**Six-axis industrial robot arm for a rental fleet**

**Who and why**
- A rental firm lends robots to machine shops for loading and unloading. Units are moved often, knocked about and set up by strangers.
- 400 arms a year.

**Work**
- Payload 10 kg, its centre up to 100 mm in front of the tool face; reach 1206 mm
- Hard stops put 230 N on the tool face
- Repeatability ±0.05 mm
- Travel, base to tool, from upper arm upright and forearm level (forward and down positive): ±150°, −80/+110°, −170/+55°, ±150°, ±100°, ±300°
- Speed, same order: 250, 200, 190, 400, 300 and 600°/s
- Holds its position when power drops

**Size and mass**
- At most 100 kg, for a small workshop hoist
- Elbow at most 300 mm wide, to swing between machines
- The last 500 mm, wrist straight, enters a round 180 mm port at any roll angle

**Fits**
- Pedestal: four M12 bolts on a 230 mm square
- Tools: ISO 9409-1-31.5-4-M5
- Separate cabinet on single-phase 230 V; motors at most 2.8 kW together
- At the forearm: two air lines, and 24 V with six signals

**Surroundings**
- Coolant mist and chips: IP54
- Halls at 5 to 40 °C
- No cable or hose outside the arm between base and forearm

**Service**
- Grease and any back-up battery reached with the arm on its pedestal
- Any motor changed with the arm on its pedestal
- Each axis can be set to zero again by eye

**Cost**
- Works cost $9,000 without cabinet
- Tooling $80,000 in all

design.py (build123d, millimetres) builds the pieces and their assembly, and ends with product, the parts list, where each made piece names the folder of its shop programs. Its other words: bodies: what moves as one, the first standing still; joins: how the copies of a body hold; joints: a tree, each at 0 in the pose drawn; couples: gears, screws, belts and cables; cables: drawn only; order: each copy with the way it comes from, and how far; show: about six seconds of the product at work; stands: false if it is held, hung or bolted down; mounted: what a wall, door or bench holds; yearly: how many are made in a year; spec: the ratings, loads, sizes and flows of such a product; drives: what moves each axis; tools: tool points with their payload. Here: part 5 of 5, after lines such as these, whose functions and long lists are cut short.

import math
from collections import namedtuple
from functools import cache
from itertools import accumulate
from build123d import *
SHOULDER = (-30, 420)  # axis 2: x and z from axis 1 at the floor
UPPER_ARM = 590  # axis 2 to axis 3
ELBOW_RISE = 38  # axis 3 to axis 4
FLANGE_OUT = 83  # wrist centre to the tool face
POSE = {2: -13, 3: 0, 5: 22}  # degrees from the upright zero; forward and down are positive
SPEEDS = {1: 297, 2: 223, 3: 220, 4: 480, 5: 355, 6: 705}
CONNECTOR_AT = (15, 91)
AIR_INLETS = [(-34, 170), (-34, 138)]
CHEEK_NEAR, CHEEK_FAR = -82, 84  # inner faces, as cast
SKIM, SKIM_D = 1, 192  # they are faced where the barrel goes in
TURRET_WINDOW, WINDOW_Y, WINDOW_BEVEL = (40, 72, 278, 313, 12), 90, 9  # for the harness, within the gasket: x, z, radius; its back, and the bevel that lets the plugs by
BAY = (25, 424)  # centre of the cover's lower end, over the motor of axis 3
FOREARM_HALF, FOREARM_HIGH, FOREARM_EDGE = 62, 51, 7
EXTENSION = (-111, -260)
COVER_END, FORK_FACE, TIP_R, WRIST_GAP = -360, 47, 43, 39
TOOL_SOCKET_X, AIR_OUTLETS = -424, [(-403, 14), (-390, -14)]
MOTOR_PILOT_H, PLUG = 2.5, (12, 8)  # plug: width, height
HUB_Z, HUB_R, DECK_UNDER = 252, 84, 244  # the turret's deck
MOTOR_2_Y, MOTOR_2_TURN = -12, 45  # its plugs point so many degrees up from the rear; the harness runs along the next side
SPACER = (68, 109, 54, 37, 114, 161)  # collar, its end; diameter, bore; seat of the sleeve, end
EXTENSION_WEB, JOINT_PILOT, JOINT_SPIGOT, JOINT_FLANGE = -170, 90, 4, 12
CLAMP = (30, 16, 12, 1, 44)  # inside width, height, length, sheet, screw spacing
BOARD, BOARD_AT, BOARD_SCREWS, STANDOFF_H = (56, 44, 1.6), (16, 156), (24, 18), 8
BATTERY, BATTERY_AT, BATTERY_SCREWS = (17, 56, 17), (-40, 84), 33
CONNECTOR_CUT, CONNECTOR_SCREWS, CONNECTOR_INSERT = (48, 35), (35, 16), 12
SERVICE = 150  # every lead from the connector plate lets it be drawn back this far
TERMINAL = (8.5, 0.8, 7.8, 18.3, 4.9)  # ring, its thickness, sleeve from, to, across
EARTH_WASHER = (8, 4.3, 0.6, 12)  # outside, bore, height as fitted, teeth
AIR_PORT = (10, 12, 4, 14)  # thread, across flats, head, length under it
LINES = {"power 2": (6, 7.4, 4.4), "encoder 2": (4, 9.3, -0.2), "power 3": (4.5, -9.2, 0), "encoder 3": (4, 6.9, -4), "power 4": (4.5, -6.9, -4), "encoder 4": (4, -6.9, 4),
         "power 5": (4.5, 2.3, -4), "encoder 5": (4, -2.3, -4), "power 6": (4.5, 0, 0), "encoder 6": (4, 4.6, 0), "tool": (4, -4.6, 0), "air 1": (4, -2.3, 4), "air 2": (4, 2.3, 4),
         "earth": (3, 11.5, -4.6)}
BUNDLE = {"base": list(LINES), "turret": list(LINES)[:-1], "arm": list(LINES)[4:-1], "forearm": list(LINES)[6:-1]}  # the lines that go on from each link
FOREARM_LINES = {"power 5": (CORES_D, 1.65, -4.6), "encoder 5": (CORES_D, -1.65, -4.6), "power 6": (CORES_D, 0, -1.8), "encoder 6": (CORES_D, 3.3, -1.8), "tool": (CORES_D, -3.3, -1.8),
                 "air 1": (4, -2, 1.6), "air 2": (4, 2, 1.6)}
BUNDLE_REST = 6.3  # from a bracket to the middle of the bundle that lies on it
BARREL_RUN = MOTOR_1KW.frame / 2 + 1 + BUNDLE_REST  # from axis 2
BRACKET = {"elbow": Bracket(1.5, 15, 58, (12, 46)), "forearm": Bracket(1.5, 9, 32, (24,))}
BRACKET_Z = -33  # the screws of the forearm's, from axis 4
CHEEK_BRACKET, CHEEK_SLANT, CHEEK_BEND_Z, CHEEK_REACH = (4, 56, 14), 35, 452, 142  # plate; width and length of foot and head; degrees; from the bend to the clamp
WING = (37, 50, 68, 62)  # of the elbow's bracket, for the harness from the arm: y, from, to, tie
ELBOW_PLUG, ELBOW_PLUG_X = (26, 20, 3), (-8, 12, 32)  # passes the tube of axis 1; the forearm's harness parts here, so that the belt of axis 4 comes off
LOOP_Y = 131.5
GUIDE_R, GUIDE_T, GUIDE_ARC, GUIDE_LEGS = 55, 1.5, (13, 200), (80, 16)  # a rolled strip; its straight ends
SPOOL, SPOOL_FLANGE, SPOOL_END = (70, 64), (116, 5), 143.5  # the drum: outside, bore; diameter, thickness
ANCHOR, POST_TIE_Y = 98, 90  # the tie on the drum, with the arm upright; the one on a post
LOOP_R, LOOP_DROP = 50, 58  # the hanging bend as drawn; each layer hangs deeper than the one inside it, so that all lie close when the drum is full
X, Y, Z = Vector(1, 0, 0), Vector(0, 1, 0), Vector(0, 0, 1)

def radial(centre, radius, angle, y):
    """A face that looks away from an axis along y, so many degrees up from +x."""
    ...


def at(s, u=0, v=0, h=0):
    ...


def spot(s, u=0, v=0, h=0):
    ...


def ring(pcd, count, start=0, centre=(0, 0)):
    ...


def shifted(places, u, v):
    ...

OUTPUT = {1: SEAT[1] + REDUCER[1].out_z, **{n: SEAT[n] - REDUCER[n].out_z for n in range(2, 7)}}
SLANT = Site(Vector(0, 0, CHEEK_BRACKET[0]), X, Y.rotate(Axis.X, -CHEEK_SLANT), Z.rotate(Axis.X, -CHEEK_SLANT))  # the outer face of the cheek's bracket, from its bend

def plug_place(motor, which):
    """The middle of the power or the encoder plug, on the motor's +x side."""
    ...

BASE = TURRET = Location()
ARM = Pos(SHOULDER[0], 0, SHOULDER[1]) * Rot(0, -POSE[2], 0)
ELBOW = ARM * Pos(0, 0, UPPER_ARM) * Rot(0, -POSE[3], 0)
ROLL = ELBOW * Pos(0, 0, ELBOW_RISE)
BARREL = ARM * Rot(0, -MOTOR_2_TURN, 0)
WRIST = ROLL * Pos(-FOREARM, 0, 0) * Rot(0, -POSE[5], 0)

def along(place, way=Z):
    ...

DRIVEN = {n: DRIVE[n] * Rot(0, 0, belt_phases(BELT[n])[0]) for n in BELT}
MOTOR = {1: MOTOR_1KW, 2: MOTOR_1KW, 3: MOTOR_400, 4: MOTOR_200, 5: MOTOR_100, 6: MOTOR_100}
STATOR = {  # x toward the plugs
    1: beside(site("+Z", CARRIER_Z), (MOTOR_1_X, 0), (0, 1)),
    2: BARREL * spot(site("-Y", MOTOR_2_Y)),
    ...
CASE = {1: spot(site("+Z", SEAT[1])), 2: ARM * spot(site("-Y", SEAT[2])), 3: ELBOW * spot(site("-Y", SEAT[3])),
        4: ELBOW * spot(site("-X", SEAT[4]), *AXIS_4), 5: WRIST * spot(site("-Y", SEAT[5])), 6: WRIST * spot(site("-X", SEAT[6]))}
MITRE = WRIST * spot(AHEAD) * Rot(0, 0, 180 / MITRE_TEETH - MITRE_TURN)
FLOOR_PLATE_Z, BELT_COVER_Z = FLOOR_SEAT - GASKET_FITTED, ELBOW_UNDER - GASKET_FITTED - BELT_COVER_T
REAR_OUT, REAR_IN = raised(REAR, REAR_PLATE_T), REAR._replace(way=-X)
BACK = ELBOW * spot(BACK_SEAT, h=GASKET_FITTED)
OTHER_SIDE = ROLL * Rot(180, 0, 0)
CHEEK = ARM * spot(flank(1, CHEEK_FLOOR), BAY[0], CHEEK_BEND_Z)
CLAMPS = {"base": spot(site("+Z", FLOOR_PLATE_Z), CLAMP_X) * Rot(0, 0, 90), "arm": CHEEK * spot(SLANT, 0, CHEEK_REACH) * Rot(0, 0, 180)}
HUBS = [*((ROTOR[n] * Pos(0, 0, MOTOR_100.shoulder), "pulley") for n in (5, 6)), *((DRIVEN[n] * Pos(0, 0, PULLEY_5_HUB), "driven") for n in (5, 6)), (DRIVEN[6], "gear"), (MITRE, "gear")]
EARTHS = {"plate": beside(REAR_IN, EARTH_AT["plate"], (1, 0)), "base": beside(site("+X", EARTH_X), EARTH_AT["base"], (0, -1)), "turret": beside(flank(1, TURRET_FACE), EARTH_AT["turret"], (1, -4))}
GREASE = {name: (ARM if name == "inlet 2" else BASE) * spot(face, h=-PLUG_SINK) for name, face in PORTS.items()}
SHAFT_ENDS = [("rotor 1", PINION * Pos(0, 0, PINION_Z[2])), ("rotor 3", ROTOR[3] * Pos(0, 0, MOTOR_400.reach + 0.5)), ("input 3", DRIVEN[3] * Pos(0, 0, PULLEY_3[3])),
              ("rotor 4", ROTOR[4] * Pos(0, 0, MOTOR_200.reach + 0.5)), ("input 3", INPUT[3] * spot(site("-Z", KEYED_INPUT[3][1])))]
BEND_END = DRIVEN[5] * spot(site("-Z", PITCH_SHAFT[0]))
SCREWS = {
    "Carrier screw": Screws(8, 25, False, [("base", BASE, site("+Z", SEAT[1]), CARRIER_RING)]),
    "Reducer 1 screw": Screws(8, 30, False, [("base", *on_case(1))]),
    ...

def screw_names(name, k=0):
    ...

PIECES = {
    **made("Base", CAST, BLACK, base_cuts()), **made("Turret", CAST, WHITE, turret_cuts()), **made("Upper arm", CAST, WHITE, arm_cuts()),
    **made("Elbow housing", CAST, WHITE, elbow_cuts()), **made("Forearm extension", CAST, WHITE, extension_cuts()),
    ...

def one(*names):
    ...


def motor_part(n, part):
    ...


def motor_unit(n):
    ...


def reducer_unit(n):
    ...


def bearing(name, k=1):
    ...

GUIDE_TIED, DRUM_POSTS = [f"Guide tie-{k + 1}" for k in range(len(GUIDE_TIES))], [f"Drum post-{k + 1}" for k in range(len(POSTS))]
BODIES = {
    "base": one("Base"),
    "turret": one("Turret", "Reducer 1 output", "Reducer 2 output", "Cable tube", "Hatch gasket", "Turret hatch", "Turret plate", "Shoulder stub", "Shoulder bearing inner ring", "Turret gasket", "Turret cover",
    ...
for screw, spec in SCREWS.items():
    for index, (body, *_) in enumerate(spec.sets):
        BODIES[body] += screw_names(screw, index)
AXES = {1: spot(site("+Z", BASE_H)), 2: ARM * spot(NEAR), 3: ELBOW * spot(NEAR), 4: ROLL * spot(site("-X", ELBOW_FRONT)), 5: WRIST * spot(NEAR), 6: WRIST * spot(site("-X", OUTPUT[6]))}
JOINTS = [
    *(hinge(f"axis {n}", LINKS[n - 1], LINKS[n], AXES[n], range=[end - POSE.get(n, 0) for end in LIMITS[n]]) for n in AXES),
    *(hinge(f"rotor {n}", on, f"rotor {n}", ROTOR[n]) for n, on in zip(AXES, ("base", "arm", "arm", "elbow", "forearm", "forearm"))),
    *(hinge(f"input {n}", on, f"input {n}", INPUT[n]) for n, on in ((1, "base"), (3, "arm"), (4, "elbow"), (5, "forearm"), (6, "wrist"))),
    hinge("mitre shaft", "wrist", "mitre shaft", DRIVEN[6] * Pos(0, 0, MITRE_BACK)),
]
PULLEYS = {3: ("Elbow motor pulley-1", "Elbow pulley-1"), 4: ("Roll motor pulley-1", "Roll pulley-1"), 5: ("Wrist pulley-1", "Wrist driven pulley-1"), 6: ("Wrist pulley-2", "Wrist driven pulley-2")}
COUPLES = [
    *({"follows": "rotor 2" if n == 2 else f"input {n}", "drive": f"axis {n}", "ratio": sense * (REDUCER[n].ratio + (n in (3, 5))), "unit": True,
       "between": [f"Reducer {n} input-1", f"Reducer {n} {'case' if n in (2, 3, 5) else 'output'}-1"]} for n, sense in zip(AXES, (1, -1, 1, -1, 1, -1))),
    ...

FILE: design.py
TORQUES = {1: (200, 600), 2: (385, 900), 3: (140, 247), 4: (25, 56), 5: (20, 37), 6: (10, 23)}  # motor x ratio x efficiency, within the reducer's rating
PRESSED = [
    ("Tube seal", "Reducer carrier"), ("Shoulder bearing outer ring", "Upper arm"), ("Elbow bearing outer ring", "Elbow housing"),
    ("Hub bearing inner ring-1", "Elbow shaft"), ("Hub bearing inner ring-2", "Elbow shaft"), ("Roll bearing outer ring", "Forearm extension"),
    ("Wrist bearing inner ring", "Wrist stub"), ("Roll stop pin", "Roll stub"),
    *((f"{name} bearing inner ring-{k}", shaft)
      for name, copies, shaft in (("Mitre", (1, 2), "Mitre shaft"), ("Mitre", (3, 4), "Reducer 6 input"), ("Bend", (1, 2), "Bend shaft")) for k in copies),
    ("Fork dowel", "Forearm extension"), ("Wrist dowel-1", "Forearm fork"), ("Wrist dowel-2", "Reducer 5 output"),
]
TIED = [*((tie, "Loop guide") for tie in GUIDE_TIED), ("Shoulder tie", "Shoulder drum"), ("Post tie", "Drum post-2"), ("Trunk tie", "Elbow bracket"),
        ("Elbow tie", "Elbow bracket"), ("Elbow tie", "Elbow socket"), ("Forearm tie-1", "Tie bracket"), ("Forearm tie-2", "Elbow bracket")]


# ================================================================ order of assembly
def first(*names):
    return {"put": one(*names)}


def put(names, place, way=Z, travel=40):
    return {"put": names if isinstance(names, list) else [names] if names[0] == "@" else one(names), "from": list(along(place, way)), "travel": travel}


def tighten(name, k=0, travel=None):
    _, frame, face, _ = SCREWS[name].sets[k]
    return put(screw_names(name, k), frame, face.way, travel or SCREWS[name].length + 15)


def group(name, *steps):
    return {"group": name, "steps": list(steps)}


def belt_on(n):
    return {"put": [f"Axis {n} belt-1"], "in_place": "wound"}  # endless: hooked over the motor's pulley and slid onto the flangeless one while the plate is slack


def tie_on(*names):
    return {"put": one(*names), "in_place": "tied"}


def clamped(k, name, wrap, screw, index):
    return [{"put": one(wrap), "in_place": "wound"}, put(f"Harness clamp-{k}", CLAMPS[name]), tighten(screw, index)]


def earthed(k, name, screw, index):
    return [*(put(piece, EARTHS[name], travel=12) for piece in (f"Earth washer-{2 * k - 1}", f"Earth terminal-{k}", f"Earth washer-{2 * k}")), tighten(screw, index)]


def shaft_end(k):
    return [put(f"End washer-{k + 1}", SHAFT_ENDS[k][1], travel=12), tighten("End screw", k, 20)]


def locked(k):
    return put(f"Set screw-{k}", HUBS[k - 1][0], -X, 12)


def motor_set(n, plate, screw, k, *end):
    return group(f"motor {n}", first(*motor_unit(n)), put(plate, STATOR[n]), tighten(screw, k), put(PULLEYS[n][0], STATOR[n]), *end)


ORDER = [
    first("Base"),
    group("reducer 1", first(*reducer_unit(1)), put("Reducer 1 O-ring", BASE, -Z), put("Centre wheel", BASE, -Z), tighten("Wheel screw")),
    group("motor 1", first(*motor_unit(1)), put("Pinion", BASE), *shaft_end(0)),
    group("drive 1", first("Reducer carrier"), put("Carrier O-ring", BASE, -Z), put("Tube seal", BASE, travel=60), put("@reducer 1", BASE, travel=60), tighten("Reducer 1 screw"),
          put("Motor O-ring-1", BASE, -Z), put("@motor 1", BASE, -Z), tighten("Large motor screw")),
    put("@drive 1", BASE, travel=240), tighten("Carrier screw"), put("Post buffer", BASE), tighten("Post screw"),
    put("Output 1 O-ring", BASE), put("Turret", BASE, travel=60), tighten("Turret bolt", travel=90), put("Tube O-ring", BASE, travel=70), put("Cable tube", BASE, travel=400), tighten("Tube screw", travel=70),
    put("Hatch gasket", BASE, travel=240), put("Turret hatch", BASE, travel=240), tighten("Plate screw", 2), put("Turret plate", BASE, -Y), tighten("Short screw", 0),
    group("reducer 2", first(*reducer_unit(2)), put("Reducer 2 O-ring", CASE[2], -Z), put("Output 2 O-ring", CASE[2])),
    group("upper arm", first("Upper arm"), put("@reducer 2", CASE[2], travel=80), tighten("Reducer 2 screw"),
          put("Motor O-ring-2", ARM, Y, 100), put(bearing("Shoulder"), ARM, Y)),
    {"put": ["@upper arm"], "path": [[0, CHEEK_NEAR - OUTPUT[2] + SKIM / 2, 0], [0, 0, 220]]}, tighten("Shoulder bolt", travel=80),
    put(motor_unit(2), ARM, Y, 170), tighten("Large motor screw", 1, 150), put(DRUM_POSTS, ARM, Y, 150), put("Shoulder stub", ARM, Y, 80), tighten("Shoulder stub screw"),
    *(put(f"Grease plug-{k + 1}", GREASE[name], travel=45) for k, name in enumerate(("inlet 1", "outlet 1", "inlet 2", "outlet 2"))), put("Access plug", GREASE["access"]),
    put("Stop plate", ARM, travel=40), put(one("Stop bolt-1", "Stop bolt-2"), ARM, -Y, 70),
    group("reducer 4", first(*reducer_unit(4)), put("Roll pulley", CASE[4], -Z), tighten("Pulley screw")),
    motor_set(4, "Roll motor plate", "Motor screw", 1, *shaft_end(3)),
    group("roll stub", first("Roll stub"), put("Roll stop pin", CASE[4], -Z, 25)),
    group("elbow", first("Elbow housing"), put("@reducer 4", CASE[4], travel=90), put("Roll spacer", CASE[4]), put("@roll stub", CASE[4], travel=80), tighten("Reducer 4 screw"),
          put(reducer_unit(3), CASE[3], travel=60), tighten("Reducer 3 screw"), put(bearing("Elbow"), ELBOW, Y)),
    put("@elbow", ARM, travel=160),
    group("elbow shaft", first("Elbow shaft"), put(bearing("Hub", 1), ARM, Y, 60), put(bearing("Hub", 2), ARM, -Y), put(one("Elbow key-1", "Elbow key-2"), DRIVEN[3], X, 15)),
    group("elbow hub", first("Elbow drive hub"), put("@elbow shaft", DRIVEN[3], travel=80), put("Hub circlip", DRIVEN[3], travel=25)),
    put("@elbow hub", ARM, -Y, 100), tighten("Stub screw", 0), tighten("Elbow bolt"), *shaft_end(4),
    put("Elbow stub", ARM, Y, 70), tighten("Stub screw", 1), put("Elbow liner", ARM, Y, 50), tighten("Small motor screw", 3),
    put("Stop bolt-3", ELBOW, -Y, 70), put("Elbow pulley", DRIVEN[3]), *shaft_end(2),
    put("@motor 4", ELBOW, X, 150), belt_on(4), {"put": ["Elbow bracket-1"], "path": [list(along(ELBOW, 7 * Z)), list(along(ELBOW, 120 * X))]}, tighten("Roll tension screw", 0, 120),
    motor_set(3, "Elbow motor plate", "Motor screw", 0, *shaft_end(1)), put("@motor 3", STATOR[3], travel=160), belt_on(3), tighten("Tension screw", 0),
    put("Cable sleeve", ROLL, -X, 140), tighten("Small motor screw", 2, 70), group("extension", first("Forearm extension"), put(bearing("Roll"), ROLL, X, 60)),
    put("@extension", ROLL, -X, 60), tighten("Extension screw", travel=170),
    group("fork", first("Forearm fork"), put("Tie bracket", ROLL, X, 50), tighten("Bracket screw", 1), tie_on("Forearm tie-1"), put(one("Tool socket", "Air port-3", "Air port-4"), ROLL, travel=20)),
    put("Fork dowel", ROLL, -X), put("@fork", ROLL, -X), tighten("Fork screw"),
    group("reducer 6", first(*reducer_unit(6)), put(bearing("Mitre", 4), CASE[6], -Z), put("Mitre housing", CASE[6], -Z), tighten("Small screw", 2), put(bearing("Mitre", 3), CASE[6], -Z, 20),
          put("Wrist key-5", MITRE, X, 10), put("Mitre gear-2", CASE[6], -Z), locked(6)),
    group("wrist", first("Wrist body"), put("@reducer 6", CASE[6], travel=60), put("Wrist nose", CASE[6]), tighten("Nose screw"), put("Tool flange", CASE[6]), tighten("Wrist screw", 3),
          put(reducer_unit(5), CASE[5]), tighten("Wrist screw", 0)),
    put("@wrist", ROLL, -X, 110), put(one("Wrist dowel-1", "Wrist dowel-2"), ROLL, -Y, 25),
    group("bend shaft", first("Bend shaft"), put(bearing("Bend", 2), ROLL, Y)),
    group("bend hub", first("Bend hub"), put("@bend shaft", ROLL, -Y, 50), put(bearing("Bend", 1), ROLL, Y, 30), put(one("Wrist key-1", "Wrist key-2"), DRIVEN[5], X, 10)),
    put("@bend hub", ROLL, -Y, 45), tighten("Wrist screw", 1), put("Bend washer", BEND_END, travel=70), tighten("Bend screw", travel=75), put("Wrist driven pulley-1", DRIVEN[5]), locked(3),
    group("mitre shaft", first("Mitre shaft"), put(bearing("Mitre", 2), WRIST, -Y), put("Wrist key-4", DRIVEN[6], X, 10)),
    group("wrist stub", first("Wrist stub"), put("@mitre shaft", WRIST, Y, 50), put(bearing("Mitre", 1), WRIST, -Y, 20),
          put("Wrist key-3", DRIVEN[6], X, 10), put("Mitre gear-1", WRIST, -Y, 20), locked(5), put(bearing("Wrist"), WRIST, Y, 30)),
    put("@wrist stub", WRIST, Y, 60), tighten("Wrist screw", 2), put("Wrist driven pulley-2", DRIVEN[6]), locked(4),
    *(step for k, n in enumerate((5, 6)) for step in (motor_set(n, f"Wrist motor plate-{k + 1}", "Small motor screw", k, locked(k + 1)), put(f"@motor {n}", STATOR[n], travel=110), belt_on(n), tighten("Tension screw", 1 + k))),
    tie_on("Forearm tie-2"), put(one("Elbow plug", "Elbow socket"), ELBOW, X, 120), tie_on("Elbow tie", "Trunk tie"),
    group("cheek bracket", first("Cheek bracket"), *clamped(2, "arm", "Cheek wrap", "Earth and clamp screw", 2)), put("@cheek bracket", CHEEK, -SLANT.v, 170), tighten("Plate screw", 5),
    tie_on("Post tie"), put("Shoulder drum", ARM, Y), tighten("Drum screw", travel=45), tie_on("Shoulder tie"),
    put("Loop guide", BASE, Y), tighten("Bracket screw", 0, 35), tighten("Earth and clamp screw", 3, 35), tie_on(*GUIDE_TIED), *earthed(3, "turret", "Plate screw", 4), *earthed(2, "base", "Plate screw", 3),
    *(step for k, side in enumerate((ROLL, OTHER_SIDE)) for step in (put(f"Forearm gasket-{k + 1}", side, -Y), put(f"Forearm cover-{k + 1}", side, -Y), tighten("Forearm cover screw", k))),
    put("Back gasket", BACK), put("Elbow back cover", BACK), tighten("Back cover screw"), put("Roll belt gasket", ELBOW, -Z, 20), put("Roll belt cover", ELBOW, -Z, 20), tighten("Belt cover screw"),
    put("Elbow gasket-1", ARM, -Y), put("Elbow belt cover", ARM, -Y), tighten("Cover screw", 1), put("Elbow gasket-2", ARM, Y), put("Elbow cable cover", ARM, Y), tighten("Cover screw", 2),
    put("Turret gasket", BASE, Y), put("Turret cover", BASE, Y), tighten("Cover screw", 0),
    group("floor", first("Floor plate"), *clamped(1, "base", "Base wrap", "Earth and clamp screw", 0)), put("Floor gasket", BASE, -Z), put("@floor", BASE, -Z), tighten("Plate screw", 0),
    group("rear plate", first("Connector plate"), put("Main connector", BASE, X), tighten("Connector screw"), put(one("Air port-1", "Air port-2"), BASE, X),
          *earthed(1, "plate", "Earth and clamp screw", 1), put([f"Standoff-{k}" for k in range(1, 5)], BASE, -X), put("Battery board", BASE, -X), tighten("Small screw", 0), put("Battery", BASE, -X), tighten("Small screw", 1)),
    put("Connector gasket", BASE, X), put("@rear plate", BASE, X, SERVICE), tighten("Plate screw", 1),
]


# ================================================================ harness
def leg(body, side, *corners, twist=0):
    """A run through corners (x, y, z, bend radius) of a link, as (body, point, direction, the bundle's wide way) at the ends of each bend; it twists evenly by so many degrees."""
    frame = FRAMES[body]
    points, side = [(frame * Pos(*c[:3])).position for c in corners], along(frame, side)
    way = (points[1] - points[0]).normalized()
    run = [(points[0], way, side)]
    for corner, after, (*_, radius) in zip(points[1:], points[2:], corners[1:]):
        turn, about = way.get_angle(after - corner), way.cross(after - corner).normalized()
        start, spin = corner - way * radius * math.tan(math.radians(turn / 2)), Axis((0, 0, 0), about)
        centre = start + about.cross(way) * radius
        run += [(centre + (start - centre).rotate(spin, a), way.rotate(spin, a), side.rotate(spin, a)) for a in ((0, turn / 2, turn) if turn > 50 else (0, turn))]
        way, side = run[-1][1:]
    run.append((points[-1], way, side))
    gone = [0, *accumulate((b[0] - a[0]).length for a, b in zip(run, run[1:]))]
    return [(body, p, way, side.rotate(Axis((0, 0, 0), way), twist * s / gone[-1])) for (p, way, side), s in zip(run, gone)]


def wound(body, centre, radius, start, end):
    """An arc of the loop across axis 2, about a place (x, z) of a link."""
    frame, count = FRAMES[body], math.ceil((end - start) / 45)
    return [(body, (frame * Pos(s.origin)).position, along(frame, s.v), -Y) for s in (radial(centre, radius, start + (end - start) * k / count, LOOP_Y) for k in range(count + 1))]


def hanging(layer):
    """From the guide's end through the hanging bend, and round the drum to its tie."""
    centre = at(radial((0, 0), GUIDE_RUN - LOOP_R, GUIDE_ARC[1], 0), 0, LOOP_DROP + layer)
    leave = math.degrees(math.atan2(centre.Z, centre.X) + math.acos((DRUM_RUN - LOOP_R) / centre.length))
    return wound("turret", shifted([SHOULDER], centre.X, centre.Z)[0], LOOP_R, GUIDE_ARC[1], leave + 360) + wound("arm", (0, 0), DRUM_RUN, leave - POSE[2], ANCHOR)


def descent(turn, share):
    """Beyond the drum's tie the harness turns edgewise, by so many degrees, and moves out onto the side of motor 2."""
    sin, cos = math.sin(math.radians(turn)), math.cos(math.radians(turn))
    s = radial((0, 0), DRUM_RUN + share * (BARREL_RUN - DRUM_RUN), ANCHOR + sin * (MOTOR_2_TURN + 90 - ANCHOR), LOOP_Y - EDGE_BEND * (1 - cos))
    return "arm", (ARM * Pos(s.origin)).position, along(ARM, s.v * cos - Y * sin + s.way * 0.2).normalized(), along(ARM, -Y * cos - s.v * sin)

def fold(y, low, near, far):
    """The corners of a service loop that lies on z = low: it runs forward to x = near, back to x = far, and forward again."""
    return [(x, y, low + k * (2 * FOLD_BEND + 1), FOLD_BEND) for x, k in ((near, 2), (near, 1), (far, 1), (far, 0))]


def cable(d, finish, place, trunk, tail=(), head=()):
    """From its head along the trunk, at its place in the bundle, to its tail."""
    bundled = [(body, p + side * place[0] + way.cross(side) * place[1], way) for run in trunk for body, p, way, side in (run(place[1]) if callable(run) else run)]
    return {"d": d, "finish": finish, "through": [["arm" if body == "barrel" else body, list(p), list(way)] for body, p, way, *_ in (*head, *bundled, *tail)]}


def line(name, trunk, tail=(), head=(), lines=LINES):
    d, *place = lines[name]
    return cable(d, SHEATH[name.split()[0]], place, trunk, tail, head)


def on_slant(down):
    """Over the cheek's bracket, that far down from its bend."""
    return tuple((ARM.inverse() * CHEEK * spot(SLANT, 0, down, CLAMP[1] / 2)).position)


def on_feed(down):
    """On the guide's rear end, that far down from its arc."""
    return tuple(at(radial(SHOULDER, GUIDE_RUN, GUIDE_ARC[0], LOOP_Y), 0, -down))


FRAMES = {"base": BASE, "turret": TURRET, "barrel": BARREL, "arm": ARM, "elbow": ELBOW, "forearm": ROLL}
INLET_X, BEND, LOOSE_BEND, WIRE_BEND, FOLD_BEND, EDGE_BEND, TWIST_BEND = at(REAR_OUT, h=1 - CONNECTOR_INSERT).X, 22, 14, 9.5, 25, 30, 26
FLOOR_RUN, DECK_RUN, WINDOW_RUN, CHEEK_RUN = FLOOR_PLATE_Z + CLAMP[1] / 2, 274, sum(TURRET_WINDOW[:2]) / 2, 110
GUIDE_RUN, DRUM_RUN, FORK_RUN = GUIDE_R + GUIDE_T + BUNDLE_REST, SPOOL[0] / 2 + BUNDLE_REST, BRACKET_Z + BRACKET["forearm"].rise + BUNDLE_REST
BASE_FOLD, (MOTOR_SIDE,) = fold(0, FLOOR_RUN, 36, 108), ring(2 * BARREL_RUN, 1, MOTOR_2_TURN + 90)
TRUNK = [
    leg("base", -Y, (INLET_X, *CONNECTOR_AT), (170, *CONNECTOR_AT, 40), (120, 0, BASE_FOLD[0][2], 40), (100, 0, BASE_FOLD[0][2])),
    leg("base", -Y, (70, 0, BASE_FOLD[0][2]), *BASE_FOLD, (0, 0, FLOOR_RUN, FOLD_BEND), (0, 0, 44)),
    leg("turret", Vector(66, -WINDOW_RUN).normalized(), (0, 0, HUB_Z - 7), (0, 0, DECK_RUN, FOLD_BEND), (WINDOW_RUN, 66, DECK_RUN, 30), (WINDOW_RUN, 86, DECK_RUN, BEND), (WINDOW_RUN, 107, 291)),
    leg("turret", X, (WINDOW_RUN, 112, 295), (WINDOW_RUN, LOOP_Y, 311, BEND), (WINDOW_RUN, LOOP_Y, 322)),
    leg("turret", -Y, on_feed(72), on_feed(40)) + wound("turret", SHOULDER, GUIDE_RUN, *GUIDE_ARC),
    hanging,
    [descent(45, 0.35), descent(90, 0.85), *leg("barrel", X, (0, POST_TIE_Y + 1, BARREL_RUN), (0, POST_TIE_Y - 5, BARREL_RUN))],
    leg("arm", X.rotate(Axis.Y, -MOTOR_2_TURN), (MOTOR_SIDE[0], 75, MOTOR_SIDE[1]), (MOTOR_SIDE[0], 20, MOTOR_SIDE[1], EDGE_BEND), (-15, 20, 110)),
    leg("arm", Y, (-5, 16, 150), (BAY[0], on_slant(CHEEK_REACH + 45)[1], 240, 120), (*on_slant(CHEEK_REACH + 45), 60), on_slant(CHEEK_REACH + 12), twist=90),
    leg("arm", -X, on_slant(CHEEK_REACH - 12), (*on_slant(-30), 80), (0, CHEEK_RUN, UPPER_ARM - 50, 80), (0, CHEEK_RUN, UPPER_ARM - 5, 29), (0, 78, UPPER_ARM - 5), twist=40)[:-2],
    leg("elbow", (-X).rotate(Axis.Y, -46), (0, 76, -5), (0, 54, -5, TWIST_BEND), (-2, WING[0], ELBOW_RISE, TWIST_BEND), (30, WING[0], ELBOW_RISE), twist=25)[2:],
    leg("elbow", -Y, (34, WING[0], ELBOW_RISE), (42, WING[0], ELBOW_RISE)),
    leg("elbow", -Y, (44, WING[0], ELBOW_RISE), (63, WING[0], ELBOW_RISE, 18), (63, 0, ELBOW_RISE, 18), (ELBOW_PLUG_X[2] - 2, 0, ELBOW_RISE)),
]
ROLL_TRUNK = [
    leg("elbow", -Y, (ELBOW_PLUG_X[0] + 2, 0, ELBOW_RISE), (ELBOW_PLUG_X[0] - 12, 0, ELBOW_RISE)),
    leg("forearm", -Y, (-SPACER[4] - 10, 0, 0), (EXTENSION_WEB + 10, 0, 0, 100), (EXTENSION[1] + 25, 0, FORK_RUN, 100), (-283, 0, FORK_RUN)),
]
PLUGS = {(n, which): (FRAMES[body].inverse() * STATOR[n] * Pos(plug_place(MOTOR[n], which))).position
         for n, body in zip(AXES, ("base", "barrel", "arm", "elbow", "forearm", "forearm")) for which in ("power", "encoder")}
BOARD_X, BOARD_PLUGS = at(REAR_IN, h=STANDOFF_H + BOARD[2] + 2).X, [(BOARD_AT[0] + u, BOARD_AT[1] + 16) for u in (-14, 14)]  # battery, encoders
SHEATH = {"power": "orange rubber", "encoder": "green rubber", "air": "blue plastic", "tool": "black rubber", "earth": "#9acd32 plastic"}


def contact(u, v, out=0):
    """A place on the back of the main connector, or that far in front of it."""
    return INLET_X - out, CONNECTOR_AT[0] + u, CONNECTOR_AT[1] + v


def plugged(body, n, which, face, *corners, lead=20, bend=LOOSE_BEND):
    """The tail of a motor's cable: through the corners, and square into that face of its plug."""
    end = PLUGS[n, which] + face * (PLUG[0] / 2 - 2)
    return leg(body, X, *corners, (*(end + face * lead), bend), tuple(end))


def to_terminal(body, name, *corners):
    """The tail of an earth wire: through the corners, and into the terminal's sleeve."""
    mouth, end = (tuple((EARTHS[name] * Pos(TERMINAL[3] + out, 0, EARTH_WASHER[2] + TERMINAL[4] / 2)).position) for out in (14, -2))
    return leg(body, X, *corners, (*mouth, WIRE_BEND), end)


def to_outlet(x, y, across, end):
    return leg("forearm", Y, (-343, across, 4), (-354, across, 24, LOOSE_BEND), (x, y, 24, LOOSE_BEND), (x, y, FOREARM_HIGH - end))


def from_inlet(y, z, across):
    return leg("base", Y, (at(REAR_OUT, h=2 - AIR_PORT[3]).X, y, z), (178, y, z, BEND), (135, -across, 122 + z / 10, BEND), (115, -across, 132))


def bow(name, out, end):
    """Slack in the fork's rear chamber, from a line's place in the bundle out to a side and back to a place (y, z)."""
    _, across, above = FOREARM_LINES[name]
    start = -across, FORK_RUN + above
    return (-286, *start), (-302, *start, LOOSE_BEND), (-302, out, start[1], LOOSE_BEND), (-334, out, end[1], LOOSE_BEND), (-334, *end, LOOSE_BEND)


FOREARM_TAILS = {  # of each line that goes on from the elbow's plug
    "power 5": plugged("forearm", 5, "power", -Z, *bow("power 5", -44, (-2, -27)), lead=23),
    "encoder 5": plugged("forearm", 5, "encoder", -Y, (COVER_END - 10, 14, -30), (PLUGS[5, "encoder"].X, 17, -30, LOOSE_BEND), lead=16),
    "power 6": leg("forearm", Y, *bow("power 6", 44, (PLUGS[6, "power"].Y, 0)), tuple(PLUGS[6, "power"])),
    "encoder 6": plugged("forearm", 6, "encoder", Y, (-350, -15, -7), lead=16),
    "tool": to_outlet(TOOL_SOCKET_X, 0, 6, 4),
    **{f"air {k + 1}": to_outlet(x, y, 0.8 * y, AIR_PORT[3] - 2) for k, (x, y) in enumerate(AIR_OUTLETS)},
}
# Supplies, all from the controller's cabinet, where each has its fuse, through 53 contacts of the main connector:
#   motors    six three-phase drivers on a 320 V link (230 V mains, 2.8 kW), one power cable each with earth and the brake's pair:
#             axes 1 and 2, 5.6 A, peak 17 A, 1 mm2, two contacts a phase; axis 3, 2.6 A, peak 8 A, and axis 4, 1.6 A, peak 5 A, 0.5 mm2;
#             axes 5 and 6, 1 A, peak 3 A, 0.34 mm2. They are a robot's inner cables, not drag-chain ones: fine strands in thin-wall ETFE,
#             600 V, 150 C, cores 1.6, 1.2 and 1.1 across, with a brake pair of 0.14 mm2, under a braid and a 0.4 sheath as far as the elbow
#   brakes    24 V, 2.5 A, one relay output for each brake, in its motor's power cable; they hold when it drops
#   encoders  5 V, 0.6 A, one serial input of its driver for each encoder, by the encoder cables
#   back-up   3.6 V, 0.3 mA, from the battery through the battery board's fuse and diode to the encoders' cores at the connector
#   tool      24 V, 2 A and six signals to the forearm's socket; two air tubes, 6 bar
#   earth     from the connector's earth contact to its plate, the base and the turret; arm, elbow and forearm by the earth cores of their motors
#   stop      the stop button on cabinet and pendant, and the door of the cell's fence, open both contactors of the link and the brakes' supply
# The harness runs along axes 1, 3 and 4 and twists there, each time between two clamps or ties, so that no plug takes the twist.
# Through axis 4 run only the air tubes and loose, greased 600 V ETFE cores, 1.1 across at most; each encoder's data pair has a spiral screen and is 2 across.
# At axis 3 it is clamped with the axis in the middle of its range, and has 380 mm for 130 degrees each way.
# Across axis 2 it rolls off the drum into the hanging bend, 330 mm from tie to tie; no line bends there at less than 7 diameters.
# In the base every lead from the connector plate lies in a service loop.
# The trunk is a finished loom, drawn in from the base with its plugs on. The forearm's loom is tied to the fork on the bench; its crimped
# contacts pass the sleeve and snap into the elbow's plug. The bows before motors 3, 5 and 6 let them be plugged in before they are pushed home.
CABLES = [
    cable(6, SHEATH["power"], (), [], plugged("base", 1, "power", X, contact(21, 12), (*contact(21, 12, 40), 40), (100, 60, 134, 40), *fold(60, 36, 20, 98), (20, 60, 36, 30), lead=35, bend=24)),
    cable(4, SHEATH["encoder"], (), [], plugged("base", 1, "encoder", X, contact(18, -8), (*contact(18, -8, 30), 30), (105, 42, 122, 30), *fold(42, 24, 25, 100), (20, 42, 24, 30), lead=40, bend=30)),
    line("power 2", TRUNK[:7], plugged("barrel", 2, "power", X, (7.4, 80, BARREL_RUN + 4.4), (7.4, 49, BARREL_RUN + 4.4, 20), (68, 49, BARREL_RUN + 4.4, BEND), lead=22, bend=20)),
    line("encoder 2", TRUNK[:7], plugged("barrel", 2, "encoder", -Y, (9.6, 76, BARREL_RUN - 0.6), (9.6, 58, BARREL_RUN - 0.6, 13), (44, 58, BARREL_RUN - 0.6, 13), lead=50, bend=13)),
    line("power 3", TRUNK[:8], plugged("arm", 3, "power", -Z, (-16, 6, 130), (-12, -35, 190, 25), (70, -35, 190, 25), (70, -40, 262, 25), (-5, -42, 275, 18), lead=50, bend=18)),
    line("encoder 3", TRUNK[:8], plugged("arm", 3, "encoder", -Y, (2, 26, 125), (72, 35, 180, 25), (0, 38, 240, 25), (72, 30, 290, 25), (68, -12, 355, 25), lead=22)),
    line("power 4", TRUNK[:-1], plugged("elbow", 4, "power", Y, (48, 44, 42), (68, 45, 42, LOOSE_BEND), (68, 43, 13.5, LOOSE_BEND), lead=21)),
    line("encoder 4", TRUNK[:-1], plugged("elbow", 4, "encoder", Y, (44, 44, 34), (60, 42, 34, 12.5), lead=18, bend=12.5)),
    *(line(name, TRUNK) for name in BUNDLE["forearm"][:-2]),
    *(line(name, TRUNK[1:], head=from_inlet(*inlet, LINES[name][1])) for name, inlet in zip(BUNDLE["forearm"][-2:], AIR_INLETS)),
    *(line(name, ROLL_TRUNK, tail, lines=FOREARM_LINES) for name, tail in FOREARM_TAILS.items()),
    cable(2, "red plastic", (), [], leg("base", Y, (192, BATTERY_AT[0], BATTERY_AT[1] + BATTERY[1] / 2 - 1), (192, BATTERY_AT[0], 124, 7), (184, -18, 135, 7), (184, *BOARD_PLUGS[0], 7), (BOARD_X, *BOARD_PLUGS[0]))),
    cable(2, "red plastic", (), [], leg("base", Y, (BOARD_X, *BOARD_PLUGS[1]), (184, *BOARD_PLUGS[1], 7), (*contact(14, 13, 14), 7), contact(14, 13))),
    cable(3, SHEATH["earth"], (), [], to_terminal("base", "plate", contact(21, -14), (*contact(21, -14, 14), WIRE_BEND), (185, 34, 52, WIRE_BEND))),
    cable(3, SHEATH["earth"], (), [], to_terminal("base", "base", contact(8, 14), (*contact(8, 14, 20), 20), (150, 28, 104, 20), (55, 28, 104, 14), (55, 26, 133, 14), (130, 25, 133, 20))),
    line("earth", TRUNK[:3], to_terminal("turret", "turret", (67.5, 108, 298), (68.5, 119.5, 306, WIRE_BEND))),
]

product = {
    "name": "Six-axis industrial robot arm, 10 kg, 1206 mm",
    "yearly": 400,
    "pieces": PIECES,
    "bodies": BODIES,
    "joins": [[*one(*pair), join] for pairs, join in ((PRESSED, "press"), (TIED, "tie")) for pair in pairs],
    "joints": JOINTS,
    "couples": COUPLES,
    "drives": [{"joint": f"axis {n}", "by": [motor_part(n, "stator"), motor_part(n, "rotor")], "rated": rated, "peak": peak, "speed": SPEEDS[n], "brake": True, **({"with": "axis 5"} if n == 6 else {})}
               for n, (rated, peak) in TORQUES.items()],
    "tools": [{"on": "Tool flange-1", "at": list((WRIST * Pos(-FLANGE_OUT, 0, 0)).position), "payload_kg": 10}],
    "cables": CABLES,
    "order": ORDER,
    "show": [
        {"move": {"axis 1": -60, "axis 2": 58, "axis 3": 5, "axis 5": 18}, "seconds": 1.3},
        {"move": {"axis 2": 75, "axis 3": -4, "axis 5": 10, "axis 6": 90}, "seconds": 0.7},
        {"move": {"axis 2": 25, "axis 3": -15, "axis 5": 50}, "seconds": 0.8},
        {"move": {"axis 1": 115, "axis 2": 35, "axis 3": -30, "axis 4": 90, "axis 5": -70, "axis 6": -180}, "seconds": 1.6},
        {"move": {"axis 2": 65, "axis 3": -55, "axis 4": 0, "axis 5": -20}, "seconds": 0.8},
        {"move": {f"axis {n}": 0 for n in AXES}, "seconds": 1.3},
    ],
    "stands": False,
    "mounted": ["Base-1"],
    "spec": {"grams": 76000, "volts": 230, "watts": 2800, "ip": 54, "mates": [["Tool flange-1", "PCD 31.5"], ["Base-1", "holes 230"]],
             "loads": [{"on": "Tool flange-1", "newtons": 230, "way": [0, 0, -1]}]},
}
